Hello,

We build assembly machines for makers of hinges and brackets. We need a design for an enclosed gantry workstation that does orbital riveting under program control, with two work tables. One operator must be able to load one table safely while the other is being riveted. We expect to build 30 a year.

The first job is a flat steel part with four rivets on a 64 × 44 mm rectangle. Later jobs need a field of 220 × 220 mm on each table, and parts that stand 100 mm above the rivet seat. Fixture and part together weigh up to 15 kg per table. The rated riveting force is 4,280 N, and we want 2,000 hours of pressing from the spindle bearings. Going from any rivet on one table to any on the other, the sideways travel should take no more than 1.5 s.

It stands in dry workshops, in a bay 1,550 wide, 1,400 deep and 2,100 mm high with everything shut. Our lifting gear takes 850 kg. Operators sit or stand, so put the rivet seat 650 to 850 mm above the floor and leave room for knees. The bay has 230 V single phase, 3 kW, and air at 0.7 MPa. Guarding distances must follow ISO 13855, and stopping IEC 60204-1.

Our own shop does sheet metal, welding and machining. There is no money for patterns, dies or moulds, and the mill's vise does not open to 300 mm. We aim to build each machine for 22,000 euros, bought parts included.

Please tell us plainly where the design falls short of any of this.

Regards,
Production engineering

The designer's answer:

**What the force and the operator ask**

Two things shape this machine. The first is 4,280 N that tries to push head and table apart. The second is an operator whose hands are inside while the head works a short way off. The 15 kg payload is small beside the riveting force.

**One head, two sliding tables, a fixed bridge**

Two heads would avoid all crossing, but they double the spindle, ram and Z drive. The cost aim decides for one head that serves both tables.

The gantry could travel over still tables. Its beam alone weighs 43 kg, and saddle and head add about 82 kg. At 10 m/s² that asks more than 1,200 N. A loaded table of about 30 kg asks 300 N. So the bridge stands still, the head moves across and down, and each table slides front to back.

The tables are 300 mm square with centres 400 apart. The head travels from x = -300 to 300, and each table moves 378.

**Keeping the riveting loop stiff**

A solid 50 mm bed would be simple, but 1.32 × 1.10 × 0.05 m of steel weighs 570 kg of the 850 allowed. I use 19 mm plate with welded ribs up to 150 deep, on a frame of 60 × 60 × 3 tube.

The bridge is S235 tube: columns 100 × 150 × 6 and a beam 150 × 250 × 6. With the force at mid-span, bending stress in the beam is 4,280 × 1,096 / 4 / 322,000 = 3.6 MPa. Strength is no concern; deflection is. Bulkheads keep the beam's section square, because the head hangs 417 mm ahead of its centre. Bed and bridge are stress-relieved after welding, and only then are their seats milled.

The 12 mm table spans 241 between its supports. With the force in the middle and the full width sharing it, stress through a row of threads is about 41 MPa. At the front edge, 70 mm ahead of the carriage, less of the width shares it; the stress there has to be worked out before release.

**Pressing and forming**

A screw could press directly, but the Z motor gives only 2.39 × 2π / 0.005 × 0.9 = 2,700 N continuously. Air is already in the bay. An 80 mm cylinder with a 30 mm tail rod gives 3,020 N at 0.7 MPa, which is too little. A 100 mm bore gives 4,290 N at 0.6 MPa and 5,000 N at 0.7, before seal friction.

A ram long enough to clear a 100 mm part would be hard to guide. The ram therefore has 30 mm of stroke, and a Z slide adds 150. The 63 mm quill runs in a greased cast-iron nose, its only guide. A threaded collar sets the depth.

The peen is tilted 5° with its tip on the spindle axis. It turns in its own bearings, so it rolls over the rivet. The spindle runs in two 7304 B bearings with 40 mm spacers between them. With about 820 N of side load from the tilted peen, the equivalent load is 0.57 × 4,280 + 0.35 × 820 = 2.73 kN, so life is (17.4 / 2.73)³ × 10⁶ / (1,400 × 60) = about 3,100 hours.

**What each axis has in hand**

- **X:** A 5 mm lead would need 2.4 s for the full 600 mm. A 10 mm lead at 3,000 rpm gives 500 mm/s. The 750 W servo gives 1,350 N, and three times that in short peaks; 82 kg at 10 m/s² needs 820, and spinning up the screw and rotor draws on the peak.
- **Y:** The same lead with a 400 W servo gives about 715 N against 300, with the same threefold peak for the screw and rotor.
- **Z:** While the ram presses, a brake holds the screw. 5,000 N puts 4.0 N·m on it, and the brake holds 5.
- **Spindle:** 370 W at 1,400 rpm gives 2.5 N·m, through a hexagon shaft on which the spindle slides.

Y and Z run on size 20 rails and X on size 25, each with four blocks. For the first job the riveting force puts about 3,500 N on the most loaded table block. At the table's inner front corner it puts 7,600 N there, so the blocks must be ordered with a static rating well above that.

**Loading one side while the other works**

An interlocked front door would have to be opened and shut for every part. Light curtains leave the opening free, but one curtain across both tables would stop everything at each loading. So each table has its own curtain, and a 10 mm acrylic partition stands between them. The head changes sides through a gate in it, watched by a third curtain. A steel flag on the saddle tells two safety switches which side the head is on.

I calculate 0.055 s to stop. At 2,000 mm/s a hand covers 110 mm in that time. From the curtain it is 112 mm to the table's front edge, 167 to the carriage's nearest nip and 333 to the peen.

**Making thirty a year without tooling**

- **Frame and bridge:** sawn tube and laser-cut plate, welded.
- **Covers and panels:** 1.5 and 2 mm steel, laser-cut and mostly folded, then powder coated.
- **Guard:** stock aluminium profile, sawn and drilled in jigs, with laser-cut acrylic.
- **Slides:** 6061 plates and milled carriages. One Y plate, turned over, serves the other side.
- **Head:** turned steel and iron parts and two milled aluminium caps, with the shafts' bearing seats and the quill's shank ground.
- **Tables:** too wide for the vise, so they are laser-cut and drilled in a jig.

Rails, rolled ball screws, servos, bearings, valves, curtains and controls are bought.

**Cables, assembly and service**

Drives and relays sit on one backplate under the bed. The head's four cables and air tube climb behind the right column, pass a drag chain and cross the beam on a shelf, where they are tied. Each table's sensor lead has its own chain.

The base is welded, then the wired backplate goes in, then the bed, cabinet doors, tables, bridge and saddle. The riveting head is built on the bench and bolted on. The partition slides in from the front before the guard goes up. Only then is the head cover lowered on, as its edge hangs 65 mm below the top of the partition's rear part. Guard doors, panels and tests come last.

For service there are six guard doors, two cabinet doors and a hatch beside the stop collar. The peen is held by an O-ring and pulled out by hand. The nose is greased from under the head cover, with the head lowered and a right-angled coupler on the gun.

**Check against the brief**

- **Loading during riveting:** allowed by the controls for the first job, whose rivets lie 168 and 232 from the middle; the side switch is on by 166 at the latest, so the margin is 2 mm. The X screw can still be reached from the open side, as given under ISO 13855. Missed for part of the full field: with the other side open, the head may work only from 164 to 300. May rivets nearer the middle wait until both stations are shut? If not, the tables must stand farther apart, at a cost in width, and X must run faster: 2 × (164 + 220) = 768 mm would now take 1.59 s.
- **Field:** met by calculation, 250 × 221 mm, but to be tested with the stopping time. The tables' front edges stop 112 mm short of their curtains, as given under ISO 13855, and a measured time above (112 + 1) / 2,000 = 0.0565 s would take the depth below 220. The outer 50 and the rear 79 of each table are out of reach.
- **Part height:** met for passing under the raised peen, with 147 mm. Missed close to a rivet: within 35 mm of it the part may stand only 25 mm above the peen's tip, where the holder begins. Will later parts stand higher there? They would need a longer peen and holder on a higher head, with the bearing life worked out again.
- **Payload:** met, 15 kg: the loaded table asks 300 N of the Y servo's 715.
- **Force:** to be tested. The regulator must sit a little above 0.6 MPa to cover seal friction.
- **Bearing life:** met by calculation at the rated force, 3,100 hours. With the regulator at the full 0.7 MPa it would fall to about 1,900, short of the 2,000 asked, so the regulator needs a lock below that.
- **Crossing:** met, about 1.25 s of the 1.5 allowed over the full 600 mm, with both stations shut.
- **Size:** met, about 1,405 × 1,235 × 1,907 mm over handles, isolator, stop button and roof screws, in a bay of 1,550 × 1,400 × 2,100.
- **Mass:** met. The first estimate was 665 kg; the total may come nearer 757, of the 850 your gear takes.
- **Seat height and knees:** height met, 758 mm where 650 to 850 is asked. The knee recess is 200 deep and 546 high, which is tight for a tall operator who sits. Will tall operators sit here? Then the front rail must be shallower, and the knee rails, cabinet doors and backplate stand further back.
- **Supply:** to be tested. Motor ratings add up to 2,670 W, but the axes do not all work at full load together. The 24 V supply's 240 W and all losses come on top; if the draw passes 3 kW, the controller must stagger the axes.
- **ISO 13855:** missed at the X screw, otherwise to be tested; stopping time is measured on every machine. From the gate's beams it is 162 - 35 - 16 = 111 mm to the peen holder, against 110, if the measured stopping time bears that out. The ears of the lower cylinder cap come within 162 - 95 - 16 = 51 and the rivet eye, on the head's right, within 162 - 77 + 16 = 101, so the head cover reaches down to 930 mm above the floor. Even with the head on its lower buffer the eye's underside is at 933, so neither can come down past that edge, and the holder is the nearest moving part of the head below it. The cover's own side comes within 162 - 120 - 16 = 26 and can strike a hand, so while one side is open the X drive holds the saddle to a safely limited 200 mm/s. It then pushes a hand by at most 200 × 0.055 = 11 mm before it stands, against 28 at full speed; how hard it strikes is to be measured too. The 64 mm between two rivets take 0.34 s at that speed. A table's front edge can push a hand but not trap it. With 32 mm more travel to the front, and the curtain and start box 5 further back, it would come within 75 mm of the curtain; as built it stops at 75 + 32 + 5 = 112, which leaves a field 221 deep. Behind the gate, the X screw is about 790 mm away by reach, a little under the usual 850. Over the beam's front cover it is no farther, about 780. Fixed shields below and above must close both ways, clear of the carriage and the head's cables; their shape has to be worked out.
- **IEC 60204-1:** designed for stop category 1, to be tested.
- **Shop limits and volume:** no patterns, dies or moulds. Thirty a year isn't shown until the shop hours per machine are added up. To be checked: bed, bridge and Y plates are too wide for the vise and must be clamped to a mill table that takes 1.3 m.
- **Cost:** not costed; bought parts and those hours have to be priced against the 22,000 euros. The single head, stock profiles, rolled screws and shared slide parts serve it.

Two weak spots remain. I estimate that the loop opens about 0.6 mm under full force, so the collar is set on a trial rivet and Z is taught point by point. And a head lowered within 40 mm of the middle can hit the partition; only the controller prevents that. This stays open: a switch must be added that keeps Z up near the middle and stops X short of the partition if Z is down.

The model that follows doesn't have the two shields for the X screw yet, and I won't release it before they are drawn in.

design.py (build123d, millimetres) builds the pieces and their assembly, and ends with product, the parts list, where each made piece names the folder of its shop programs. Part 1 of 7:

FILE: design.py
"""Twin-table CNC orbital riveting workstation: x to the right from the middle, y back from the front face, z up from the floor."""

import math
from collections import defaultdict
from contextlib import contextmanager
from dataclasses import dataclass

from build123d import *


UP, DOWN, LEFT, RIGHT, FRONT, BACK = Vector(0, 0, 1), Vector(0, 0, -1), Vector(-1, 0, 0), Vector(1, 0, 0), Vector(0, -1, 0), Vector(0, 1, 0)
SIDES = (-1, 1)
SHEET, THICK_SHEET, RAW_PLATE, PANE = 1.5, 2, 20, 5  # thicknesses
FACING = 0.5  # comes off each face that a guide, or what carries one, is seated on
PLATE = RAW_PLATE - 2 * FACING
RAW_BED, RAW_FOOT, RAW_BEAM_PAD = 25, 20, 12  # welded thick, and milled to size once the weldment is stress-relieved

# Metric screws: pitch, tap drill, clearance hole (ISO 273), counterbore, heads (ISO 4762, ISO 7380, ISO 10642)
PITCH = {3: 0.5, 4: 0.7, 5: 0.8, 6: 1, 8: 1.25, 10: 1.5, 12: 1.75, 9.73: 0.907}
CORE = {3: 2.5, 4: 3.3, 5: 4.2, 6: 5, 8: 6.8, 10: 8.5, 12: 10.2, 9.73: 8.8}
CLEAR = {3: 3.4, 4: 4.5, 5: 5.5, 6: 6.6, 8: 9, 10: 11, 12: 13.5}
SPOTFACE = {4: 8, 5: 10, 6: 11, 8: 15}
CAP_HEAD = {3: 5.5, 4: 7, 5: 8.5, 6: 10, 8: 13, 10: 16, 12: 18}
BUTTON_HEAD = {3: 5.7, 4: 7.6, 5: 9.5, 6: 10.5, 8: 14}
SUNK_HEAD = 2.24
AIR_PORT = 9.73  # G1/8, ISO 228
CLINCH_NUT, RIVET_NUT = (5.4, 7.9, 2), (9, 13, 1.5)  # M4 in sheet and M6 in tube: hole, outside diameter, height above the wall
RIVET_NUT_THREAD, DOWEL_PRESS, BRACKET_T = (5, 13), 0.02, 3  # a dowel's tight hole is reamed under size
DOWEL_FLOAT = 1  # a dowel's slot leaves it this much each way
EDGE_BREAK, PLATE_BREAK = 0.3, 0.5  # chamfers on the cut edges of sheet and plate that a hand meets

# Base
WIDTH, DEPTH, BED_TOP, KNEE = 1320, 1100, 625, 200
PAD_T, PAD_L = 10, 230
TUBE, TUBE_WALL, TUBE_R = 60, 3, 3
FRAME_TOP = BED_TOP - PLATE
BAY_LOW, BAY_HIGH, BAY_X = PAD_T + TUBE, FRAME_TOP - TUBE, WIDTH / 2 - TUBE
BAY_H, BAY_Z, BAY_DEPTH = BAY_HIGH - BAY_LOW, (BAY_HIGH + BAY_LOW) / 2, DEPTH - 2 * TUBE
CROSS_RAILS = (TUBE / 2, KNEE + TUBE / 2, 500, DEPTH - TUBE / 2)  # the third is a floor rail only
SIDE_BOLTS, CROSS_BOLTS, BOLT_ACCESS = (-400, -130, 130, 400), (-330, 330), 18  # bed bolts
KNEE_CABLE_X, KNEE_CABLE_D = (-445, -400, 400, 445), 25
STRAP_W, STRAP_T = 25, 5  # flats behind the panels
PANEL_GAP, PANEL_SET_BACK = 2, 1
SIDE_PANEL_SCREWS, REAR_PANEL_SCREWS = (-450, -150, 150, 450), (-540, -180, 180, 540)
FAN_Y, FAN, FAN_T, FILTER_T, FAN_HOLES = 300, 80, 25, 12, 71.5  # 80 mm fan
GRILLE_RADII, GRILLE_SLOT, GRILLE_BAR = (11, 17, 23, 29, 35), 3.5, 5
GLAND_AT, AIR_INLET_AT, LEAD_HOLE_AT, GLAND_D, AIR_INLET_D, LEAD_HOLE_D = (450, 120), (-260, 75), (-520, 100), 20, 14, 16  # on the rear panel
AIR_SET_AT, AIR_SET = (-400, 60), (130, 120, 60)  # outside the rear panel, so that no water or exhaust gets among the electrics
EARTH_Z, DOOR_EARTH_X, SIDE_EARTH_Y, REAR_EARTH_X, FLOOR_EARTH = 180, 470, 400, -370, (-330, 560)  # earth studs
STUD_FLANGE, STUD_FOOT, LUG_T, LUG_REACH = 10, 1, 0.8, 16
FLOOR_Y = (245, 1060)
FRONT_SKIN = KNEE + TUBE_R
MULLION_W, MULLION_LIP = 80, 18
CABINET_DOOR_W, CABINET_DOOR_H, CABINET_DOOR_T = 476, 400, 24
CABINET_DOOR_X = MULLION_W / 2 + PANEL_GAP
PIVOT_X, PIVOT_OFFSET, PIVOT_D, PIVOT_HEAD, PIVOT_HEAD_T = 508, 16, 10, 13, 3
PIVOT_Y = CROSS_RAILS[1] - PIVOT_OFFSET
PIVOT_WASHER_T = 1  # the door hangs on the upper pivot's washer, and has this much room on the lower
PIVOT_L = (BAY_H - CABINET_DOOR_H) / 2 + SHEET + PIVOT_WASHER_T - RIVET_NUT[2]
CABINET_SWING, STOP_ARM_T, STOP_REACH, STOP_BEHIND, DOOR_STOP = 93, 3, 122, 26, (20, 45, 8)  # the stop's place from the pivot, and its size
PULL_X, PULL_W, PULL_H, PULL_RIM, PULL_DEEP = 86, 55, 112, 7, 18
CABINET_LOCK_DROP, CABINET_LOCK_D, CABINET_LOCK_HEAD = 88, 19, 28
BED_WINDOW = (210, 735, 270, 370)  # x, y, width, length under each slide
RIB_T, RIB_H, RIB_END_H, RIB_TAIL_H, RIB_Y, RIB_END = 8, 150, 110, 50, 470, 950  # under the bed, from below the peen to below the columns
BED_CABLE_HOLES = ((272, 988, 50), (577, 85, 40), (373, 590, 20))  # x, y, diameter

# Guard: 50 x 50 slotted profile, slot 10, core M8
PROFILE, GUARD_H, HEADER_H = 50, 1270, 300
SLOT, LIP, SLOT_INSIDE, SLOT_SHOULDER, SLOT_DEPTH, SLOT_FLOOR = 10.4, 4, 20, 11, 16, 12
PROFILE_R, PROFILE_VOID, PROFILE_WALL, CORE_TAP = 2, 11, 2, 22
GUARD_TOP = BED_TOP + GUARD_H
SILL_Z, TOP_Z = BED_TOP + PROFILE / 2, GUARD_TOP - PROFILE / 2
LINTEL_Z = TOP_Z - PROFILE - HEADER_H
POST_X, POST_Y = (WIDTH - PROFILE) / 2, (PROFILE / 2, DEPTH - PROFILE / 2)
LONG_RAIL, SIDE_RAIL = WIDTH - 2 * PROFILE, DEPTH - 2 * PROFILE
ROOF_WASHER_D, ROOF_WASHER_T = 24, 2  # ISO 7093
OPENING, REAR_SILL_Z, ROOF_BEAMS = 894, 793, (-325, 350)
JAMB_X, JAMB_L = (OPENING + PROFILE) / 2, LINTEL_Z - PROFILE / 2 - BED_TOP
TRAY_SHIM, TRAY_SHIM_D = 1.2, 15  # header and strips are this much lower than their openings, and are packed at the top screws
STRIP_W, STRIP_H = (LONG_RAIL - OPENING) / 2 - PROFILE, JAMB_L - PROFILE - TRAY_SHIM
STRIP_X, STRIP_Z = (LONG_RAIL - STRIP_W) / 2, BED_TOP + PROFILE + STRIP_H / 2
WINDOW_Z = (LINTEL_Z + TOP_Z) / 2
HEADER_Z, HEADER_TRAY_H = WINDOW_Z - TRAY_SHIM / 2, HEADER_H - TRAY_SHIM
SILL_SCREWS, SHORT_SILL_SCREWS = (-300, 0, 300), (-25, 25)
SIDE_CLIPS, REAR_CLIPS, POST_CLIPS = (-450, -150, 150, 450), (-465, -155, 155, 465), (-100, 100)
CLIP_L, CLIP_H, CLIP_SCREW, PANE_SET_BACK = 25, 20, 12, 3
SLOT_PANE, SLOT_PANE_BITE, LOW_PANE_CLIPS = 10, 15.5, (-330, -110, 110, 330)  # fixed rear panes
TRAY_DEPTH, TRAY_SET_BACK, HEADER_SCREWS = 40, 1, (-500, 0, 500)
HMI_X, HMI_W, HMI_H, HMI_BEZEL, HMI_CUT, HMI_GLASS = -238, 275, 218, 6, (260, 202), (218, 128)
MONITOR_X, MONITOR_W, MONITOR_H, MONITOR_STUDS = 250, 388, 220, (215, 90)
BUTTON_D, BUTTON_HEAD_D, BUTTON_LENS = 22, 26, 16  # 22 mm panel controls, IEC 60947-5-1
STOP_Z, RESET_Z, USB_Z, DATA_Z, SOCKET_SCREWS = 1100, 1000, (1440, 1390, 1340), 720, 28
LEFT_BUTTONS = {1150: "Steel lens", 1000: "Steel lens", 900: "Red lens", 830: "Green lens"}
RIGHT_BUTTONS = {1170: "Amber lens", RESET_Z: "Steel lens", 900: "Red lens", 830: "Green lens"}
USB_CUT, DATA_CUT = (15, 7), (20, 11)
BOX_X, BOX_Y, BOX_W, BOX_BASE, BOX_LID, BOX_WALL, BOX_CORNER, BOX_CABLE = 410, 36, 72, 38, 32, 3, 27, 28
ISOLATOR_Z, ISOLATOR, ISOLATOR_SCREWS, ISOLATOR_EAR, ISOLATOR_GLANDS = 715, (85, 100, 75), (-60, 60), 4, (22, 38, 22)  # on the right rear jamb

# Guard doors: 30 x 30 profile with two pane slots
DOOR_BAR, DOOR_GAP, DOOR_SLOT, DOOR_SLOT_DEPTH, DOOR_WEB, PANE_BITE = 30, 2, 5.4, 7, 8, 6.5
DOOR_TOP = LINTEL_Z - PROFILE / 2 - DOOR_GAP
SIDE_DOOR_LOW, REAR_DOOR_LOW = SILL_Z + PROFILE / 2 + DOOR_GAP, REAR_SILL_Z + PROFILE / 2 + DOOR_GAP
DOOR_MID = (DOOR_TOP + SIDE_DOOR_LOW) / 2
SIDE_DOOR_W, REAR_DOOR_W = SIDE_RAIL / 2 - 2 * DOOR_GAP, OPENING / 2 - 2 * DOOR_GAP
HINGE_H, HINGE_T, HINGE_PITCH, HINGE_SCREWS, HINGE_FIXED, HINGE_MOVING = 64, 6, 285, 36, 37, 29
SIDE_HINGES, REAR_HINGES = (DOOR_MID - HINGE_PITCH, DOOR_MID, DOOR_MID + HINGE_PITCH), (920, 1390)  # rear hinges
HINGE_HOLES = (-(PROFILE + DOOR_GAP) / 2, (DOOR_BAR + DOOR_GAP) / 2)
HANDLE_PITCH, HANDLE_D, HANDLE_OUT = 100, 8, 38
DOOR_LOCK_Z, DOOR_LOCK_D, DOOR_LOCK_HEAD = 1010, 12, 18
CATCH_X, CATCH_PLATE, CATCH_PLATE_T, CATCH_Z, CATCH_SCREWS = 63, 66, 4, DOOR_TOP - DOOR_BAR / 2, 30
STRIKE_T, STRIKE_SCREWS, CAM_PLAY = 6, (-10, 10), 0.8
BOLT_D, BOLT_OUT, BOLT_THROW, BOLT_PLATE, BOLT_SCREWS = 8, 12.5, 14, 3, (58, 80)  # holds the leaf that the lock's cam catches behind
BUMPER_X, BUMPER_PADS = 60, 36

# Bridge
BRIDGE_Y, BRIDGE_D, BRIDGE_WALL, BRIDGE_R = 835, 150, 6, 12
COLUMN_X, COLUMN_W, BEAM_Z, BEAM_H, BEAM_L = 548, 100, 1231, 250, 1196
FOOT_W, FOOT_L, FOOT_T, FOOT_BOLTS, FOOT_DOWEL = 120, 250, 14.5, (42, 103), (20, -103)
BULKHEAD_X, BULKHEAD_T, BULKHEAD_PLAY = 380, 5, 1  # they keep the beam's section square under the moment of the head
BEAM_PAD_W, BEAM_PAD_L, BEAM_PAD_T = 40, 840, 7.5
COLUMN_L = BEAM_Z - BEAM_H / 2 - BED_TOP - FOOT_T
BOND_SCREW = (890, 740)
END_PLATE_T, END_PLATE_LAP, END_SCREWS = 5, 10, (50, 121)
DUCT_COVER_T = 1.2
COVER_X = BEAM_L / 2 + END_PLATE_T + THICK_SHEET
COVER_Y, COVER_BACK, COVER_LOW, COVER_TOP, COVER_FLANGE = 600, 1000, 1066, 1390, 26
FRONT_COVER_X, FRONT_COVER_Z, FRONT_COVER_LIP = (-600, 418), (1062, 1388), 15
FRONT_SCREW_X, FRONT_SCREW_Z = (-590, 411), (1137, 1227, 1317)
HOOD_Y, HOOD_SCREW_X, HOOD_TOP_SCREWS, HOOD_REAR_SCREWS = 740, 590, (770, 960), (1110, 1340)
STAY_X, STAY_FOOT, STAY_H, STAY_GAP, STAY_SCREWS = 400, 50, 240, 136, (439, 88)
RAIL_PLATE_X, RAIL_PLATE_WINDOW, RAIL_PLATE_ROW, RAIL_PLATE_SUNK = (-425, 490), (76, 740), 90, 9
RAIL_PLATE_BOLTS, RAIL_PLATE_DOWELS, RAIL_DOWEL_PROUD = [s * x for s in SIDES for x in range(30, 400, 120)], (-330, 330), 9
CHAIN_TRAY_X, CHAIN_TRAY_Z, CHAIN_TRAY_W, CHAIN_TRAY_SCREWS, CHAIN_TRAY_DROP = (-440, 120), 1180, 76, (-400, -160, 80), 24
DUCT_W, DUCT_D, DUCT_L, DUCT_SCREWS, DUCT_Y = 70, 90, 400, (720, 1000), 985

# The four ball-screw slides. Each has its own frame: y along the screw toward the motor, from the face of the drive housing; z up from its plate.
# Profile rails to ISO 12090-1: rail width and height, screw, seat
GUIDES = {20: dict(w=20, h=17.5, screw=5, seat=9, block=(44, 77.5, 30), holes=(32, 36), deep=6),
          25: dict(w=23, h=22, screw=6, seat=13, block=(48, 84, 36), holes=(35, 35), deep=8)}
RAIL_PITCH, RAIL_SCREW_L, GUIDE_PLAY = 60, 25, 0.04
DATUM_PIN, DATUM_H = 6, 4  # the rail at -x is pushed against three pins, and its blocks against a step of the carriage
# Servo flanges: pilot, bolt circle, screw, shaft, shaft length, coupling.
SERVOS = {60: dict(pilot=50, circle=70, screw=5, shaft=14, out=30, coupling=32), 80: dict(pilot=70, circle=90, screw=6, shaft=19, out=35, coupling=40)}
SERVO_FLANGE, Y_SERVO_L, X_SERVO_L, Z_SERVO_L = 8, 98, 112, 150
SCREW_D, JOURNAL, DRIVE_END, SCREW_END = 20, 15, 12, 53  # ball screw to DIN 69051
NUT_D, NUT_L, NUT_FLANGE_D, NUT_FLATS, NUT_FLANGE, NUT_CIRCLE = 36, 40, 58, 44, 10, 47
BEARING_D, BEARING_W, BEARING_SHOULDER = 35, 11, 28  # 760202 pair at the motor's end
END_BEARING_D, END_BEARING_W = 32, 9  # 6002
CAP_D, CAP_T, CAP_SPIGOT, CAP_CIRCLE, CAP_GAP = 56, 5, 2, 45, 0.3
HOUSING_L, BEARING_WALL, MOTOR_WALL, HOUSING_FLOOR, HOUSING_SCREWS, HOUSING_DOWELS = 90, 28, 12, 12, (40, 66), (38, 68)
WALL_BOLT_X = 31  # the large housing's bearing wall is bolted down itself, as it takes the riveting force
COUPLING_Y, COUPLING_L, LOCKNUT_L = 40, 36, 14
BUFFER_T, OVERTRAVEL, BOSS_W, BOSS_R, SCREW_WAY = 8, 12, 70, 25, 24
RECESS_W, NUT_RECESS, CAP_RECESS = 72, 15, 10  # in the carriage's ends, for the nut's flange and the bearing cap
END_BLOCK_T, END_BLOCK_SCREWS, END_SEAT, END_GRIP = 20, 25, 11, 46
SENSOR_L, SENSOR_W, SENSOR_H, SENSOR_SCREW, DOG_D, DOG_GAP = 28, 12, 7, 11, 12, 2


@dataclass(frozen=True)
class Slide:
    guide: int
    span: float
    height: float
    servo: int
    lead: float
    width: float
    length: float
    blocks: float
    sensor_x: float
    travel: tuple
    home: float

    @property
    def carriage_y(self):
        return -(CAP_T + BUFFER_T - CAP_RECESS + OVERTRAVEL + self.length / 2 + self.travel[1])

    @property
    def far_y(self):
        return self.carriage_y + self.travel[0] - self.length / 2 + NUT_RECESS - NUT_FLANGE - BUFFER_T - OVERTRAVEL

    @property
    def rail(self):
        return self.travel[1] - self.travel[0] + self.length + 2 * OVERTRAVEL

    @property
    def rail_y(self):
        return self.carriage_y + sum(self.travel) / 2

    @property
    def under(self):
        return GUIDES[self.guide]["block"][2]

    @property
    def top(self):
        return self.height + BOSS_R

    @property
    def sensor_ys(self):
        """The limit sensors lie where the buffers meet; they switch about half-way from the end of the travel."""
        return [self.carriage_y + t for t in (self.travel[0] - OVERTRAVEL, self.home, self.travel[1] + OVERTRAVEL)]

    @property
    def datum_x(self):
        return GUIDES[self.guide]["block"][0] / 2 - self.span

    @property
    def datum_pins(self):
        return [(-self.span - (GUIDES[self.guide]["w"] + DATUM_PIN) / 2, self.rail_y + k * (self.rail / 2 - RAIL_PITCH)) for k in (-1, 0, 1)]


Y_SLIDE = Slide(guide=20, span=62, height=32, servo=60, lead=10, width=256, length=160, blocks=41, sensor_x=96, travel=(-33, 345), home=7)
X_SLIDE = Slide(guide=25, span=100, height=42, servo=80, lead=10, width=380, length=170, blocks=43, sensor_x=52, travel=(-240, 360), home=-200)
Z_SLIDE = Slide(guide=20, span=62, height=42, servo=80, lead=5, width=200, length=180, blocks=50, sensor_x=92, travel=(-150, 0), home=-40)

# Tables
TABLE_X, TABLE_Y, TABLE, TABLE_T, TABLE_R, TABLE_UNDER, TABLE_GRID = 200, 380, 300, 12, 5, 83, 50
Y_ORIGIN = TABLE_Y - Y_SLIDE.carriage_y
Y_PLATE_X, Y_PLATE_Y, Y_PLATE_R, Y_PLATE_BOLTS = (40, 415), (140, 960), 3, ((55, 402), (160, 550, 940))
Y_PLATE_DOWELS = ((55, 280), (55, 900))
Y_COVER_W, Y_COVER_H, Y_COVER_EAVE, Y_COVER_RIDGE, Y_COVER_LIP, Y_COVER_END = 220, 79, 67, 154, 59, 950
Y_BLOCK_T, Y_BLOCK_BOLT, Y_COVER_SCREW, SKIRT_H, SKIRT_SCREW, SKIRT_SLOT_END = 24, 62, 38, 27, 40, 842
Y_COVER_START = Y_ORIGIN + Y_SLIDE.far_y - Y_BLOCK_T
ARCH_W, ARCH_H = 68, 65
WING_W, WING_SCREWS, WING_DOWEL = 15, (-60, 0, 60), 30
WING_X = (Y_SLIDE.width - WING_W) / 2
NEST_Y, NEST_W, NEST_L, NEST_T, NEST_DOWEL, ANVILS, ANVIL_D, ANVIL_H, ANVIL_SHANK, ANVIL_LEAD = -50, 150, 90, 10, 66, (32, 22), 16, 9, 10, 1
WORK_PIN, WORK_PIN_H, MAGNET_D, MAGNET_H = (58, 28), 14, 25, 8  # two pins locate the work and two magnets hold it down
# Drag chains: width, height, centre radius of the loop, link pitch, and how far the fixed and the moving run reach from the loop's centre
Y_CHAIN = dict(w=38, h=22, r=41.5, pitch=16, fixed=240, moving=156)
X_CHAIN = dict(w=58, h=28, r=74, pitch=28, fixed=270, moving=166)
Y_CHAIN_X, Y_CHAIN_LOOP, X_CHAIN_Y, CHAIN_WALL, CHAIN_END, CHAIN_END_T, CHAIN_SCREWS = 373, 300, 950, 3, 32, 10, (8, 24)
BRACKET_X, BRACKET_L, BRACKET_SCREWS = 134, 40, (-12, 12)
SENSOR_HOLE = (100, 790, 14)  # x, y, diameter of the sensor leads' way through the plate

# Saddle and head
HEAD_X, HEAD_W, HEAD_FRONT, HEAD_LOW, HEAD_TOP, HEAD_CHAMFER, HEAD_LIP = -60, 240, 300, 930, 1860, 10, 10  # the cover's edge stays below the rivet eye, and its lip passes the motor's terminal box
ARM_Y, ARM_LOW, ARM_HOLE_AT, ARM_HOLE_D = 783, 1795, (-40, 735), 50
X_FACE = BRIDGE_Y - BRIDGE_D / 2 - BEAM_PAD_T - PLATE
SADDLE_BACK, SADDLE_W, SADDLE_Z = 592, HEAD_W - 2 * SHEET, (1000, 1480)
SADDLE_RIB_W, SADDLE_RIB_H, SADDLE_RIB_SCREWS = 15, 60, range(-210, 211, 60)
SADDLE_RIB_X = (SADDLE_W - SADDLE_RIB_W) / 2
Z_FACE, Z_CARRIAGE_Z = SADDLE_BACK - PLATE, 1280
Z_ORIGIN = Z_CARRIAGE_Z - Z_SLIDE.carriage_y
SPACER_T, SPACER_SCREWS, SPACER_DOWEL = 16, (-75, -45, 45, 75), 18
SPACER_X, SPACER_L = (X_SLIDE.width - SPACER_T) / 2, X_FACE - X_SLIDE.top - SADDLE_BACK
HEAD_SCREW_Z, BACK_SCREWS, BACK_LOW, HUB_AT = (1060, 1240, 1350, 1460), (90, 1462), 1445, (65, 1430)
BACK_W, BACK_TAB, TAB_SCREW = 230, (620, 680), (650, ARM_LOW + 14)
HATCH_AT, HATCH_OPENING, HATCH_LAP, HATCH_ROWS = (408, 1450), (170, 380), 16, (-170, 0, 170)  # in the right cheek
CHAIN_ARM_W, CHAIN_ARM_T, CHAIN_ARM_TOP, CHAIN_ARM_SCREWS = 50, 3, 1402, (14, 1390)
SHELF_X, SHELF_Y, SHELF_R, SHELF_SLOT = 105, (45, 195), 5, (3, 7, 1)  # on the chain arm, from the middle of the carriage's back
BUNDLE_X, BUNDLE_W, BUNDLE_H, BUNDLE_TIES = 70, 48, 8, (60, 180)  # the head's five cables, side by side on that shelf
CABLE_TIE_W, CABLE_TIE_T, CABLE_TIE_HEAD = 4.8, 1.3, (6, 8, 6)
EDGING_L, EDGING_LAP, EDGING_T, EDGING_GRIP = 60, 8, 1.5, 0.1  # on the two edges that the cables cross
BUNDLE_Z = CHAIN_ARM_T + EDGING_T + BUNDLE_H / 2

# Riveting head, heights from the tip of the peen.
SPINDLE_Y, TIP_Z, RAM_STROKE, PEEN_TILT = 418, 905, 30, 5
BORE, BARREL_D, BARREL_L, RECESS = 100, 112, 70, 6
END_CAP_W, END_CAP_T, EAR_W, EAR_T, EAR_SCREW, TIE, CAP_DOWEL, PORT_R = 130, 40, 190, 25, 80, 55, 45, 43
END_CAP_BACK = Z_FACE - Z_SLIDE.top - SPINDLE_Y
LOWER_CAP = 305
BARREL_LOW = LOWER_CAP + END_CAP_T - RECESS
UPPER_CAP = BARREL_LOW + BARREL_L - RECESS
EAR_Z = (LOWER_CAP + END_CAP_T / 2, UPPER_CAP + END_CAP_T / 2)
PISTON_T, TAIL_D, TAIL_TOP, TAIL_BORE, TAIL_THREAD_D, TAIL_THREAD = 38, 30, 499, 16, 27, 25
PISTON_LOW = BARREL_LOW + RAM_STROKE + 1
QUILL_D, QUILL_BORE, QUILL_NOSE_THREAD, QUILL_TOP_THREAD, QUILL_THREAD_L, FINE_PITCH = 63, 25, 60, 42, 15, 1.5
PILOT_D, PILOT_L = 45, 10
SEAL_LEAD, SEAL_LEAD_L = 3, 5  # an edge that meets a seal changes its diameter by this over this length: 17 degrees, ISO 3601-2
SPANNER_HOLE, PISTON_PINS, QUILL_PINS_Z = 5, 35, 203
GLAND_W = 3.6
NOSE_D, NOSE_L, NOSE_FLANGE_D, NOSE_FLANGE, NOSE_CIRCLE, KEY_Z, KEY_W, KEY_DEPTH = 90, 90, 118, 12, 104, 260, 6.2, 3
WIPER_D, WIPER_W, GREASE_Z = 71, 5, 240
BUSH_L, BUSH_FLANGE, COLLAR_D, COLLAR_T = 10, 10, 50, 14
RAM_SENSORS, RAM_BRACKET_W, RAM_BRACKET_SCREWS = (BUSH_FLANGE, BUSH_FLANGE + RAM_STROKE + 10), 30, (8, 52)  # above the upper cap: collar landed, and collar up
PILLAR_D, PILLAR_L, MOTOR_PLATE_T = 18, 110, 12
MOTOR_Z = UPPER_CAP + END_CAP_T + PILLAR_L + MOTOR_PLATE_T
MOTOR_D, MOTOR_L, MOTOR_PILOT, MOTOR_CIRCLE, MOTOR_SHAFT, MOTOR_OUT = 138, 210, 70, 85, 14, 30  # IEC 71 B14
HOLDER_LOW, HOLDER_TOP, HOLDER_D, HOLDER_NECK, HOLDER_CONE = 25, 100, 70, 46, (30, 50)
SPINDLE_D, SPINDLE_NOSE, SPINDLE_LAND_D, SPINDLE_LAND, SPINDLE_TOP, HEX, HEX_L = 20, 20, 28, 11, 222, 10, 25
# Sealed 7304 B, C = 17.4 kN: with the ram's whole force and the peen's side load, P = 2.7 kN, or over 3000 hours of pressing
SPINDLE_BEARING_D, SPINDLE_BEARING_W, BEARING_SPACER_L, LIP_SEAL_D, LIP_SEAL_W = 52, 15, 40, 40, 7  # seal to DIN 3760
BEARING_Z, SEAT_FILLET = HOLDER_TOP + SPINDLE_LAND, 0.6
QUILL_LOW = BEARING_Z + 0.5
QUILL_CAP_D, QUILL_CAP_FLOOR = 70, 9
RAM_FORCE = 4280  # N at 0.6 MPa, before the friction of the seals
SLEEVE_D, SLEEVE_L, SLEEVE_GRIP, DIMPLE = 26, 50, 22, 1
SLEEVE_LOW = MOTOR_Z - MOTOR_OUT + SLEEVE_GRIP - SLEEVE_L
SHAFT_Z = (SPINDLE_TOP - HEX_L - RAM_STROKE, MOTOR_Z - MOTOR_OUT - 2)
PEEN_D, PEEN_L, SOCKET_LOW, SOCKET_COLLAR_D, PEEN_RING_AT, PEEN_BEARING_AT, STEADY_AT = 12, 50, 27, 28, 30.5, 33, 62  # along the peen
STEADY_BORE, STEADY_D, STEADY_W = 12, 28, 8  # 6001
CIRCLIP_D, CIRCLIP_T, CIRCLIP_GROOVE = 55, 2, 2.15  # DIN 472
VALVE_Y, VALVE_SCREWS = -36, 24
EYE_X, EYE, EYE_SCREWS, EYE_BRACKET_SCREWS = 66, 22, 14, (40.5, 20)

# Two stations: a clear partition divides the tables, each has its own light curtain, and a third curtain watches the gate through which the head changes sides.
PARTITION_T, PARTITION_GAP, PARTITION_R, GATE_GAP = SLOT_PANE, 2, 10, 10
PARTITION_HOLE, PARTITION_SLEEVE = 11, (8, 18, 1.5)  # the sleeves (diameter, flange, its thickness) bear the screws and let the acrylic grow
MOUNTING_BLOCK, BLOCK_BOLT, BLOCK_SCREW, BLOCK_YS = (30, 30, 20), 21, 20, (150, 650, 900)  # its bolt's place from what it holds, and its screw's from the frame
BLOCK_X = -PARTITION_T / 2 - BLOCK_BOLT
GATE_Y, GATE_LOW, PARTITION_REAR = (HEAD_FRONT - GATE_GAP, SADDLE_BACK + GATE_GAP), TIP_Z + Z_SLIDE.home - GATE_GAP, SADDLE_Z[0] - 5
CURTAIN_L, GATE_L, CURTAIN_H, CURTAIN_D, CURTAIN_END, CURTAIN_PLAY = 480, 300, 24, 20, 3, 0.5
CURTAIN_LUG, CURTAIN_LUG_T, CURTAIN_LUGS, CURTAIN_FOOT, GATE_FOOT, GATE_SCREWS = 20, 6, (-160, 160), 22, 162, (-120, 120)
CURTAIN_X, CURTAIN_Y, EMITTER_Z, RECEIVER_Z = (PARTITION_T + CURTAIN_L) / 2 + 1, 85, BED_TOP - CURTAIN_PLAY, LINTEL_Z + 20
CURTAIN_SCREWS = [s * CURTAIN_X + x for s in SIDES for x in CURTAIN_LUGS]
GATE_AT, GATE_TOP, GATE_RAIL_T, GATE_RAIL_H, GATE_RAIL_LUG = ((PARTITION_T + CURTAIN_D) / 2 + 1, sum(GATE_Y) / 2), HEAD_TOP + GATE_GAP, 8, 22, 30
GATE_RAIL_X, GATE_RAIL_Y = GATE_AT[0] + CURTAIN_D / 2, [DEPTH / 2 + y - s * PROFILE / 2 for s, y in zip(SIDES, ROOF_BEAMS)]
GATE_BLOCK_X = GATE_RAIL_X + GATE_RAIL_T + BLOCK_BOLT
STATION_X, FLAG, FLAG_SCREWS = 164, (18, 150, 4), (-60, 60)  # the flag covers a station's switch once the spindle is this far from the middle
SWITCH_L, SWITCH_FOOT, SWITCH_SCREWS = 24, (54, 4), (-22, 22)
SWITCH_H = X_SLIDE.under - DATUM_H - FLAG[2] - DOG_GAP

# Cabinet: where each unit sits on the backplate (x, z), its width, height and depth.
BACKPLATE_Y, BACKPLATE_W, BACKPLATE_FLANGE, BACKPLATE_SLOT_Z = 462, 1080, 32, 530
BACKPLATE_WAYS, BACKPLATE_WAY_Z, BACKPLATE_WAY = (-380, -150, 150, 380), 292, (212, 48, 12)
UNITS = {"Y drive": ([(-450, 435), (-380, 435)], (45, 150, 140)), "XZ drive": ([(-300, 435), (-215, 435)], (55, 150, 160)),
         "Inverter": ([(-110, 435)], (72, 150, 130)), "Controller": ([(400, 435)], (170, 110, 45)),
         "Mains filter": ([(140, 170)], (60, 90, 45)), "Computer": ([(400, 175)], (150, 120, 50))}
UNIT_EAR = 7
DIN_X, DIN_Z, DIN_L, DIN_SCREWS = -190, 170, 580, (-275, 20, 275)  # top-hat rail 35 x 7.5, EN 60715
DIN_UNITS = {"Breaker": ([-425], (36, 85, 70)), "Contactor": ([-360, -300], (45, 80, 85)), "Safety relay": ([-261], (23, 100, 115)),
             "Curtain relay": ([-222], (45, 100, 115)), "Fuse block": ([-186], (18, 62, 60)), "Power supply": ([-120], (63, 125, 113)), "Terminal block": ([-40], (62, 50, 45)),
             "Drive fuses": ([45], (88, 80, 60))}
BOARD_AT, BOARD_W, BOARD_H, BOARD_R, BOARD_T, BOARD_HOLES, STANDOFF_L = (150, 435), 150, 90, 2, 1.6, (70, 40), 10
SENSOR_PLUGS = [(11.5 * (k - 5), -36) for k in range(11)]
BOARD_PLUGS = {"supply": (-56, 36), "enable": (-42, 36), "brake": (-28, 36), "hub": (0, 36), "controller": (41, 36)}


# Features. Each works on the part that is being built; a hole runs from each of its points along way.

CUT = Mode.SUBTRACT


def spot(at=(0, 0, 0), z=UP, x=None, y=None):
    return Plane(Vector(at), x_dir=x if y is None else y.cross(z), z_dir=z).location


def four(u, v):
    return [(a * u, b * v) for a in SIDES for b in SIDES]


def on_circle(d, angles=(45, 135, 225, 315)):
    return [(d / 2 * math.cos(math.radians(a)), d / 2 * math.sin(math.radians(a))) for a in angles]


def rectangle(w, h, r=0, at=(0, 0)):
    return [(at[0] + a * w / 2, at[1] + b * h / 2, r) for a, b in ((-1, -1), (1, -1), (1, 1), (-1, 1))]


def hexagon(across_flats):
    return on_circle(across_flats / math.cos(math.radians(30)), range(0, 360, 60))


def mirrored(half):
    return [*half, *[(-p[0], *p[1:]) for p in reversed(half)]]


def outline(corners):
    """A sketch through corners (u, v) or (u, v, radius)."""
    runs = []
    for before, corner, after in zip([corners[-1], *corners], corners, [*corners[1:], corners[0]]):
        here, radius = Vector(*corner[:2]), corner[2] if len(corner) > 2 else 0
        a, b = (Vector(*before[:2]) - here).normalized(), (Vector(*after[:2]) - here).normalized()
        half = math.radians(a.get_angle(b)) / 2
        reach = radius / math.tan(half)
        runs.append((here + a * reach, here + (a + b).normalized() * (radius / math.sin(half) - radius), here + b * reach) if radius else (here,))
    edges = []
    for run, following in zip(runs, [*runs[1:], runs[0]]):
        if len(run) == 3:
            edges.append(Edge.make_three_point_arc(*run))
        if (run[-1] - following[0]).length > 1e-6:
            edges.append(Edge.make_line(run[-1], following[0]))
    return Face(Wire(edges))


def folded(line, t):
    """The section of a sheet that lies to the left of line, bent at an inside radius of one thickness."""
    points = [Vector(*p) for p in line]
    lefts = [UP.cross(b - a).normalized() for a, b in zip(points, points[1:])]
    near, far = [], []
    for point, a, b in zip(points, [lefts[0], *lefts], [*lefts, lefts[-1]]):
        turn, other = a.cross(b).Z, point + (a + b) * (t / (1 + a.dot(b)))
        radii = (0, 0) if abs(turn) < 1e-6 else (2 * t, t) if turn > 0 else (t, 2 * t)
        near.append((point.X, point.Y, radii[0]))
        far.append((other.X, other.Y, radii[1]))
    return near + far[::-1]


def prism(corners, start, end, plane=Plane.XY, mode=Mode.ADD):
    extrude(plane.offset(start) * outline(corners), end - start, dir=plane.z_dir, mode=mode)


def block(xs, ys, zs, mode=Mode.ADD):
    with Locations((min(xs), min(ys), min(zs))):
        Box(*(abs(b - a) for a, b in (xs, ys, zs)), align=Align.MIN, mode=mode)


def spun(profile, mode=Mode.ADD):
    """Revolves corners (diameter, z) or (diameter, z, radius) about z."""
    revolve(Plane.XZ * outline([(p[0] / 2, *p[1:]) for p in profile]), Axis.Z, mode=mode)


def rods(points, way, d, length, mode=Mode.ADD):
    with Locations(*[spot(p, way) for p in points]):
        Cylinder(d / 2, length, align=(Align.CENTER, Align.CENTER, Align.MIN), mode=mode)


def cones(points, way, d, length):
    with Locations(*[spot(p, way) for p in points]):
        Cone(d / 2, 0, length, align=(Align.CENTER, Align.CENTER, Align.MIN), mode=CUT)


def drill(points, way, d, depth, blind=False, flat=False):
    rods(points, way, d, depth, CUT)
    if blind and not flat:
        cones([Vector(p) + way * depth for p in points], way, d, 0.3 * d)


def clinch_holes(points, way, d, depth):
    """For press-in nuts, studs and stand-offs; they are drilled to size."""
    rods(points, way, d, depth, CUT)


def tap(points, way, d, depth, blind=False):
    rods(points, way, d, depth, CUT)
    if blind:
        rods(points, way, CORE[d], depth + 3 * PITCH[d], CUT)
        cones([Vector(p) + way * (depth + 3 * PITCH[d]) for p in points], way, CORE[d], 0.3 * CORE[d])


def ream(points, way, d, depth, blind=False):
    rods(points, way, d, depth, CUT)
    if blind:
        pilot = round(d) - 0.2
        rods(points, way, pilot, depth + 1, CUT)
        cones([Vector(p) + way * (depth + 1) for p in points], way, pilot, 0.3 * pilot)


def dowel_slot(at, way, along, d, depth, blind=False):
    """For the second dowel of a pair. It points at the first, so it sets the angle and leaves their distance free."""
    prism(rectangle(d + 2 * DOWEL_FLOAT, d, d / 2), 0, depth, Plane(at, along, way), CUT)


def break_edges(edges, size):
    """After cutting and folding, before the coat."""
    chamfer(edges, size)


def rims(part):
    """The edges round both faces of a flat piece."""
    return [edge for face in part.faces().filter_by(Axis.Z) for edge in face.outer_wire().edges()]


def openings(face):
    return [edge for wire in face.inner_wires() for edge in wire.edges()]


def nut_holes(rows, wall):
    """Rows are (points, way): where screws enter the sheet. The clinch nuts sit behind it."""
    for points, way in rows:
        clinch_holes(points, way, CLINCH_NUT[0], wall)


def counterbore(points, way, screw, depth, sunk):
    rods(points, way, CLEAR[screw], depth, CUT)
    rods(points, way, SPOTFACE[screw], sunk, CUT)


def countersink(points, way, screw, depth):
    rods(points, way, CLEAR[screw], depth, CUT)
    cones(points, way, SUNK_HEAD * screw, SUNK_HEAD * screw / 2)


def bar(section, length, voids=(), core=0):
    """A length of one section, along z about the origin."""
    prism(section, -length / 2, length / 2)
    for void in voids:
        prism(void, -length / 2, length / 2, mode=CUT)
    if core:
        Cylinder(core / 2, length, rotation=(0, 0, 45), mode=CUT)


def tube(w, h, wall, r, length):
    bar(rectangle(w, h, r), length, [rectangle(w - 2 * wall, h - 2 * wall, r - wall)])


def tray(w, h, depth, t):
    """A panel with its face on z = 0 and four flanges folded up."""
    prism(folded([(-w / 2, depth), (-w / 2, 0), (w / 2, 0), (w / 2, depth)], t), 2 * t - h / 2, h / 2 - 2 * t, Plane.XZ)
    prism(folded([(-h / 2, depth), (-h / 2, 0), (h / 2, 0), (h / 2, depth)], t), 2 * t - w / 2, w / 2 - 2 * t, Plane.YZ)


def ring(bore, outside, z0, z1):
    with BuildPart() as part:
        spun([(bore, z0), (outside, z0), (outside, z1), (bore, z1)])
    return part.part


def flat(w, h, t, r=0):
    with BuildPart() as part:
        prism(rectangle(w, h, r), 0, t)
    return part.part


# Standard parts


def cap_screw(d, length):
    with BuildPart() as part:
        spun([(0, -length), (0.8 * d, -length), (d, 0.1 * d - length), (d, 0), (CAP_HEAD[d], 0), (CAP_HEAD[d], 0.9 * d), (CAP_HEAD[d] - 0.2 * d, d), (0, d)])
        prism(hexagon(0.8 * d), 0.45 * d, d, mode=CUT)
    return part.part


def button_screw(d, length):
    with BuildPart() as part:
        spun([(0, -length), (0.8 * d, -length), (d, 0.1 * d - length), (d, 0), (BUTTON_HEAD[d], 0), (BUTTON_HEAD[d], 0.12 * d), (1.4 * d, 0.38 * d), (0.8 * d, 0.55 * d), (0, 0.55 * d)])
        prism(hexagon(0.6 * d), 0.2 * d, d, mode=CUT)
    return part.part


def sunk_screw(d, length):
    with BuildPart() as part:
        spun([(0, -length), (0.8 * d, -length), (d, 0.1 * d - length), (d, (1 - SUNK_HEAD) * d / 2), (SUNK_HEAD * d, 0), (0, 0)])
        prism(hexagon(0.6 * d), -0.4 * d, 0, mode=CUT)
    return part.part


def set_screw(d, length):
    with BuildPart() as part:
        spun([(0, -length), (0.78 * d, -length), (d, 0.11 * d - length), (d, 0), (0, 0)])
        prism(hexagon(0.5 * d), -0.5 * d, 0, mode=CUT)
    return part.part


def dowel(d, length):
    with BuildPart() as part:
        spun([(0, 0), (0.8 * d, 0), (d, 0.1 * d), (d, length - 0.1 * d), (0.8 * d, length), (0, length)])
    return part.part


def nut(d, across_flats, t):
    with BuildPart() as part:
        prism(hexagon(across_flats), 0, t)
        drill([(0, 0, 0)], UP, d, t)
    return part.part


def make_lock_nut():
    with BuildPart() as part:
        prism(hexagon(7), 0, 3.2)
        spun([(0, 3.2), (6.6, 3.2), (5.6, 5), (0, 5)])
        drill([(0, 0, 0)], UP, 4, 5)
    return part.part


def make_clinch_nut():
    hole, outside, height = CLINCH_NUT
    with BuildPart() as part:
        spun([(4, -0.9), (hole, -0.9), (hole, 0), (outside, 0), (outside, height), (4, height)])
    return part.part


def make_rivet_nut():
    (hole, flange, t), (start, end) = RIVET_NUT, RIVET_NUT_THREAD
    with BuildPart() as part:
        spun([(6, -end), (hole - 1, -end), (hole, 0.5 - end), (hole, 0), (flange, 0), (flange, t), (7, t), (7, -start), (6, -start)])
    return part.part


def grommet(hole, wall):
    """Its flange lies on z = 0, and its bead springs out behind the wall."""
    with BuildPart() as part:
        spun([(hole - 3, 1.5), (hole + 4, 1.5), (hole + 4, 0), (hole, 0), (hole, -wall), (hole + 1.4, -wall), (hole + 1.4, -wall - 0.5), (hole - 1, -wall - 2.5), (hole - 3, -wall - 2.5)])
    return part.part


def o_ring(bore, cord):
    with BuildPart() as part:
        Torus((bore + cord) / 2, cord / 2)
    return part.part


# Base. A rail lies along z; its +y wall faces the bed or the floor.


def bed_bolt_holes(places):
    drill([(0, TUBE / 2, z) for z in places], FRONT, CLEAR[10], TUBE_WALL)
    drill([(0, -TUBE / 2, z) for z in places], BACK, BOLT_ACCESS, TUBE_WALL)


def cross_rail():
    tube(TUBE, TUBE, TUBE_WALL, TUBE_R, 2 * BAY_X)
    bed_bolt_holes(CROSS_BOLTS)
    drill([(-PIVOT_OFFSET, -TUBE / 2, s * PIVOT_X) for s in SIDES], BACK, RIVET_NUT[0], TUBE_WALL)


def make_leg():
    with BuildPart() as part:
        tube(TUBE, TUBE, TUBE_WALL, TUBE_R, FRAME_TOP - PAD_T)
    return part.part


def make_base_side_rail():
    with BuildPart() as part:
        tube(TUBE, TUBE, TUBE_WALL, TUBE_R, BAY_DEPTH)
        bed_bolt_holes(SIDE_BOLTS)
    return part.part


def make_base_cross_rail():
    with BuildPart() as part:
        cross_rail()
    return part.part


def make_knee_rail():
    with BuildPart() as part:
        cross_rail()
        drill([(TUBE / 2, 0, z) for z in KNEE_CABLE_X], LEFT, KNEE_CABLE_D, TUBE)
    return part.part


def make_corner_pad():
    return flat(TUBE, PAD_L, PAD_T, TUBE_R)


def make_middle_pad():
    return flat(TUBE, TUBE, PAD_T, TUBE_R)


def strap(length, screws):
    with BuildPart() as part:
        bar(rectangle(STRAP_W, STRAP_T), length)
        tap([(0, STRAP_T / 2, z) for z in screws], FRONT, 5, STRAP_T)
    return part.part


def make_side_strap():
    return strap(BAY_DEPTH - 2 * STRAP_W, SIDE_PANEL_SCREWS)


def make_rear_strap():
    return strap(2 * BAY_X - 2 * STRAP_W, REAR_PANEL_SCREWS)


def make_floor():
    with BuildPart() as part:
        block((PANEL_GAP - BAY_X, BAY_X - PANEL_GAP), FLOOR_Y, (0, SHEET))
        drill([(s * PIVOT_X, CROSS_RAILS[2] - PIVOT_OFFSET, 0) for s in SIDES], UP, RIVET_NUT[1] + 2, SHEET)
    return part.part


KNEE_WALL_W = FRONT_SKIN + SHEET - TUBE


def make_knee_wall():
    """It is let in between the leg and the side rails, and meets the leg in a seam."""
    return flat(KNEE_WALL_W, BAY_H, SHEET)


def make_door_surround():
    """Its outer edges lie against the frame; those round the door are broken."""
    with BuildPart() as part:
        block((MULLION_W / 2, BAY_X + TUBE_R), (-BAY_H / 2, BAY_H / 2), (-SHEET / 2, SHEET / 2))
        prism(rectangle(2 * (CABINET_DOOR_X + CABINET_DOOR_W + PANEL_GAP), CABINET_DOOR_H + 2 * PANEL_GAP, PANEL_GAP), -SHEET, SHEET, mode=CUT)
        break_edges([edge for edge in rims(part) if abs(edge.center().Y) < CABINET_DOOR_H / 2 + 2 * PANEL_GAP and edge.center().X < BAY_X], EDGE_BREAK)
    return part.part

def make_mullion():
    """A hat section: the cabinet doors shut on its lips, and the lock cams catch behind them."""
    half, back = MULLION_W / 2, CABINET_DOOR_T
    with BuildPart() as part:
        bar(folded(mirrored([(-half - MULLION_LIP, back), (-half, back), (-half, 0)]), SHEET), BAY_H)
    return part.part


def panel_screws(places):
    return [(x, s * (BAY_H - STRAP_W) / 2, SHEET) for x in places for s in SIDES]


FAN_SCREWS = [(s * FAN_Y + x, y, SHEET) for s in SIDES for x, y in four(FAN_HOLES / 2, FAN_HOLES / 2)]


def make_side_panel():
    with BuildPart() as part:
        prism(rectangle(BAY_DEPTH - 2 * PANEL_GAP, BAY_H - 2 * PANEL_GAP, 2), 0, SHEET)
        with BuildSketch():
            with Locations(*[(s * FAN_Y, 0) for s in SIDES]):
                for r in reversed(GRILLE_RADII):
                    Circle(r + GRILLE_SLOT / 2)
                    Circle(r - GRILLE_SLOT / 2, mode=CUT)
                Rectangle(FAN, GRILLE_BAR, mode=CUT)
        extrude(amount=SHEET, mode=CUT)
        break_edges(rims(part) + openings(part.faces().sort_by(Axis.Z)[-1]), EDGE_BREAK)
        drill(panel_screws(SIDE_PANEL_SCREWS), DOWN, CLEAR[5], SHEET)
        drill(FAN_SCREWS, DOWN, CLEAR[4], SHEET)
    return part.part


def air_set_screws():
    return [(-AIR_SET_AT[0] + x, AIR_SET_AT[1] + y) for x, y in unit_screws(AIR_SET)]


def make_rear_panel():
    with BuildPart() as part:
        prism(rectangle(2 * BAY_X - 2 * PANEL_GAP, BAY_H - 2 * PANEL_GAP, 2), 0, SHEET)
        break_edges(rims(part), EDGE_BREAK)
        drill(panel_screws(REAR_PANEL_SCREWS), DOWN, CLEAR[5], SHEET)
        drill(level(air_set_screws(), SHEET), DOWN, CLEAR[4], SHEET)
        for (x, z), d in ((GLAND_AT, GLAND_D + 0.3), (AIR_INLET_AT, AIR_INLET_D + 0.3), (LEAD_HOLE_AT, LEAD_HOLE_D)):
            drill([(-x, z, SHEET)], DOWN, d, SHEET)
    return part.part


def cabinet_door(side):
    """Its face on z = 0, x to the right, y down."""
    middle = CABINET_DOOR_X + CABINET_DOOR_W / 2
    pull, pivot = side * (PULL_X - middle), side * (PIVOT_X - middle)
    with BuildPart() as part:
        tray(CABINET_DOOR_W, CABINET_DOOR_H, CABINET_DOOR_T, SHEET)
        prism(rectangle(PULL_W - 2 * PULL_RIM + 0.4, PULL_H - 2 * PULL_RIM + 0.4, 2, (pull, 0)), 0, SHEET, mode=CUT)
        drill([(pull, CABINET_LOCK_DROP, 0)], UP, CABINET_LOCK_D + 0.3, SHEET)
        for s in SIDES:
            drill([(pivot, s * CABINET_DOOR_H / 2, PIVOT_Y - FRONT_SKIN)], FRONT * s, PIVOT_D + 0.5, SHEET)
    return part.part


def make_left_cabinet_door():
    return cabinet_door(-1)


def make_right_cabinet_door():
    return cabinet_door(1)


def make_door_pivot():
    top = PIVOT_L + PIVOT_HEAD_T
    with BuildPart() as part:
        spun([(CLEAR[6], 0), (PIVOT_D - 1, 0), (PIVOT_D, 0.5), (PIVOT_D, PIVOT_L), (PIVOT_HEAD, PIVOT_L), (PIVOT_HEAD, top), (CLEAR[6], top)])
    return part.part


def make_stop_arm():
    """Lies on the door's lower flange, with the pivot at the origin and x along the door. Its spur meets the door stop when the door is open."""
    def shut(x, y):
        return tuple(Vector(x, y).rotate(Axis.Z, CABINET_SWING))[:2]
    edge, tip, back = FRONT_SKIN + CABINET_DOOR_T - PIVOT_Y, STOP_REACH + 8, STOP_BEHIND + 20
    with BuildPart() as part:
        prism([(15, -4), (95, -4), (95, edge), (*shut(tip - 30, STOP_BEHIND), 5), (*shut(tip, STOP_BEHIND), 3), (*shut(tip, back), 8), (*shut(tip - 40, back), 20), (15, edge)], -STOP_ARM_T / 2, STOP_ARM_T / 2)
    return part.part


def make_door_stop():
    return flat(*DOOR_STOP)


def make_pivot_washer():
    return ring(PIVOT_D + 0.2, PIVOT_HEAD + 1, 0, PIVOT_WASHER_T)


def make_earth_stud():
    with BuildPart() as part:
        spun([(0, 0), (STUD_FLANGE, 0), (STUD_FLANGE, STUD_FOOT), (4, STUD_FOOT), (4, 9.6), (3.2, 10), (0, 10)])
    return part.part


def make_earth_lug():
    """Its lead leaves along x."""
    with BuildPart() as part:
        prism(rectangle(LUG_REACH + 4, 8, 3.5, (LUG_REACH / 2 - 2, 0)), 0, LUG_T)
        rods([(LUG_REACH, 0, 2.3)], LEFT, 4, 8)
        drill([(0, 0, 0)], UP, 4.3, LUG_T)
    return part.part


def make_pull_frame():
    with BuildPart() as part:
        prism(rectangle(PULL_W, PULL_H, 4), -2, 0)
        prism(rectangle(PULL_W - 2 * PULL_RIM, PULL_H - 2 * PULL_RIM, 2), 0, PULL_DEEP)
        prism(rectangle(12, PULL_H - 2 * PULL_RIM + 1.2), SHEET, SHEET + 2)
        prism(rectangle(PULL_W - 2 * PULL_RIM - 3, PULL_H - 2 * PULL_RIM - 3, 1), -2, PULL_DEEP, mode=CUT)
    return part.part


def make_pull_cup():
    with BuildPart() as part:
        prism(rectangle(PULL_W - 2 * PULL_RIM - 3, PULL_H - 2 * PULL_RIM - 3, 1), 0, PULL_DEEP)
        prism(rectangle(PULL_W - 2 * PULL_RIM - 6, PULL_H - 2 * PULL_RIM - 12, 6), 0, PULL_DEEP - 2, mode=CUT)
    return part.part


# Cam locks: z runs into the door from its face; the cam points along x.
CABINET_LOCK_L, DOOR_LOCK_L, LOCK_FACE, CAM_T, CAM_SQUARE = CABINET_DOOR_T + SHEET + CAM_PLAY, DOOR_BAR + 8, 4, 2, 6


def lock_body(d, head, length):
    with BuildPart() as part:
        spun([(d - 3, -LOCK_FACE), (head - 3, -LOCK_FACE), (head, -1.5), (head, 0), (d, 0), (d, length - 0.2), (8.6, length - 0.2), (8.6, length - 4), (d - 3, length - 4)])
    return part.part


def lock_barrel(d, length):
    spun([(0, -LOCK_FACE), (d - 3.1, -LOCK_FACE), (d - 3.1, length - 4.1), (8.5, length - 4.1), (8.5, length), (0, length)])
    prism(rectangle(CAM_SQUARE, CAM_SQUARE), length, length + CAM_T - 0.2)
    rods([(0, 0, length + CAM_T)], DOWN, 4, 9, CUT)


def lock_cam(reach, crank):
    with BuildPart() as part:
        prism(rectangle(reach + 8, 16, 6, (reach / 2 - 4, 0)), 0, CAM_T)
        if crank:
            block((reach - 16, reach - 6), (-7, 7), (-crank, 0))
        prism(rectangle(CAM_SQUARE + 0.1, CAM_SQUARE + 0.1), 0, CAM_T, mode=CUT)
    return part.part


def make_cabinet_lock():
    return lock_body(CABINET_LOCK_D, CABINET_LOCK_HEAD, CABINET_LOCK_L)


def make_cabinet_lock_barrel():
    with BuildPart() as part:
        lock_barrel(CABINET_LOCK_D, CABINET_LOCK_L)
        block((-1, 1), (-4, 4), (-LOCK_FACE, 4), CUT)
    return part.part


def make_cabinet_lock_cam():
    return lock_cam(42, 0)


def make_cabinet_lock_nut():
    return nut(CABINET_LOCK_D, 22, 4)


def make_fan():
    with BuildPart() as part:
        prism(rectangle(FAN, FAN, 4), 0, FAN_T)
        rods([(0, 0, 0)], UP, FAN - 4, FAN_T, CUT)
        rods([(0, 0, 3)], UP, 30, FAN_T - 3)
        with Locations((0, 0, FAN_T - 1.5)):
            Box(FAN - 2, 4, 3)
            Box(4, FAN - 2, 3)
        with Locations((0, 0, 11)), PolarLocations(24, 7):
            Box(24, 20, 1.2, rotation=(35, 0, 0))
        drill([(x, y, 0) for x, y in four(FAN_HOLES / 2, FAN_HOLES / 2)], UP, CLEAR[4], FAN_T)
    return part.part


def make_air_filter():
    with BuildPart() as part:
        prism(rectangle(FAN, FAN, 4), 0, FILTER_T)
        rods([(0, 0, 0)], UP, FAN - 4, 8, CUT)
        with GridLocations(8, 8, 7, 7):
            Box(6, 6, 2 * FILTER_T, mode=CUT)
        drill([(x, y, 0) for x, y in four(FAN_HOLES / 2, FAN_HOLES / 2)], UP, CLEAR[4], FILTER_T)
    return part.part


BED_BOLTS = [(s * (BAY_X + TUBE / 2), DEPTH / 2 + y) for s in SIDES for y in SIDE_BOLTS] + [(x, y) for x in CROSS_BOLTS for y in CROSS_RAILS[1::2]]
SILL_BOLTS = [(s * POST_X, DEPTH / 2 + y) for s in SIDES for y in SILL_SCREWS] + [(s * STRIP_X + x, y) for s in SIDES for x in SHORT_SILL_SCREWS for y in POST_Y]
BRIDGE_BOLTS = [(s * COLUMN_X + x, BRIDGE_Y + y) for s in SIDES for x, y in four(*FOOT_BOLTS)]
BRIDGE_DOWELS = [(s * COLUMN_X + FOOT_DOWEL[0], BRIDGE_Y + FOOT_DOWEL[1]) for s in SIDES]
DUCT_HOLE = (COLUMN_X, *BED_CABLE_HOLES[0][1:])
Y_BOLTS = [(x, y) for x in Y_PLATE_BOLTS[0] for y in Y_PLATE_BOLTS[1]]
BOX_FEET = [(s * BOX_CORNER, s * BOX_CORNER) for s in SIDES]
BLOCK_BOLTS, GATE_FEET = [(BLOCK_X, y) for y in BLOCK_YS], [(GATE_AT[0], GATE_AT[1] + s * GATE_FOOT) for s in SIDES]


def make_bed():
    def top(points):
        return [(x, y, PLATE) for x, y in points]
    with BuildPart() as part:
        prism(rectangle(WIDTH, DEPTH, TUBE_R, (0, DEPTH / 2)), 0, PLATE)
        prism(rectangle(2 * CURTAIN_X + CURTAIN_L + CURTAIN_D, CURTAIN_D + 2 * CURTAIN_PLAY, CURTAIN_D / 2, (0, CURTAIN_Y)), 0, PLATE, mode=CUT)
        break_edges(rims(part) + openings(part.faces().sort_by(Axis.Z)[-1]), PLATE_BREAK)
        for s in SIDES:
            prism(rectangle(*BED_WINDOW[2:], 20, (s * BED_WINDOW[0], BED_WINDOW[1])), 0, PLATE, mode=CUT)
            for x, y, d in BED_CABLE_HOLES:
                drill([(s * x, y, PLATE)], DOWN, d, PLATE)
        drill(top([DUCT_HOLE[:2]]), DOWN, DUCT_HOLE[2], PLATE)
        drill(top((s * BOX_X, BOX_Y + BOX_CABLE) for s in SIDES), DOWN, 8, PLATE)
        tap(top((s * BOX_X + x, BOX_Y + y) for s in SIDES for x, y in BOX_FEET), DOWN, 4, 10, blind=True)
        tap([(x, CURTAIN_Y + CURTAIN_FOOT, 0) for x in CURTAIN_SCREWS], UP, 5, 12, blind=True)
        tap(top(BLOCK_BOLTS + GATE_FEET), DOWN, 5, 12, blind=True)
        tap(top(SILL_BOLTS), DOWN, 6, PLATE)
        tap(top((s * x, y) for s in SIDES for x, y in Y_BOLTS), DOWN, 8, PLATE)
        tap(top(BED_BOLTS), DOWN, 10, PLATE)
        tap(top(BRIDGE_BOLTS), DOWN, 12, PLATE)
        ream(top(BRIDGE_DOWELS), DOWN, 10 - DOWEL_PRESS, PLATE)
        ream(top((s * x, y) for s in SIDES for x, y in Y_PLATE_DOWELS), DOWN, 8 - DOWEL_PRESS, PLATE)
    return part.part


def make_cross_rib():
    """Its upper edge on y = 0. It takes the riveting force from under the tables out to the side ribs, and holds the top of the backplate."""
    half = COLUMN_X + RIB_T / 2
    with BuildPart() as part:
        prism(mirrored([(half, 0), (half, RIB_END_H), (TABLE_X + TABLE / 2, RIB_H)]), 0, RIB_T)
        tap([(s * PIVOT_X, FRAME_TOP - BACKPLATE_SLOT_Z, 0) for s in SIDES], UP, 6, RIB_T)
    return part.part


def make_side_rib():
    """Its x is the machine's y, and its upper edge is on y = 0; it is deepest under the front of the column."""
    start, column = RIB_Y + RIB_T, BRIDGE_Y - BRIDGE_D / 2
    with BuildPart() as part:
        prism([(start, 0), (RIB_END, 0), (RIB_END, RIB_TAIL_H), (column, RIB_H, 40), (start + RIB_H, RIB_H, 40), (start, RIB_END_H)], -RIB_T / 2, RIB_T / 2)
    return part.part


def make_large_bed_grommet():
    return grommet(BED_CABLE_HOLES[0][2], PLATE)


def make_small_bed_grommet():
    return grommet(BED_CABLE_HOLES[1][2], PLATE)


def make_knee_grommet():
    return grommet(KNEE_CABLE_D, TUBE_WALL)


def make_panel_grommet():
    return grommet(LEAD_HOLE_D, SHEET)


# Cabinet electrics: each unit stands on z = 0, x to the right and y up.


def unit_screws(size):
    return [(0, s * (size[1] / 2 + UNIT_EAR)) for s in SIDES]


UNIT_SCREWS = [(x + u, z + v) for places, size in UNITS.values() for x, z in places for u, v in unit_screws(size)]
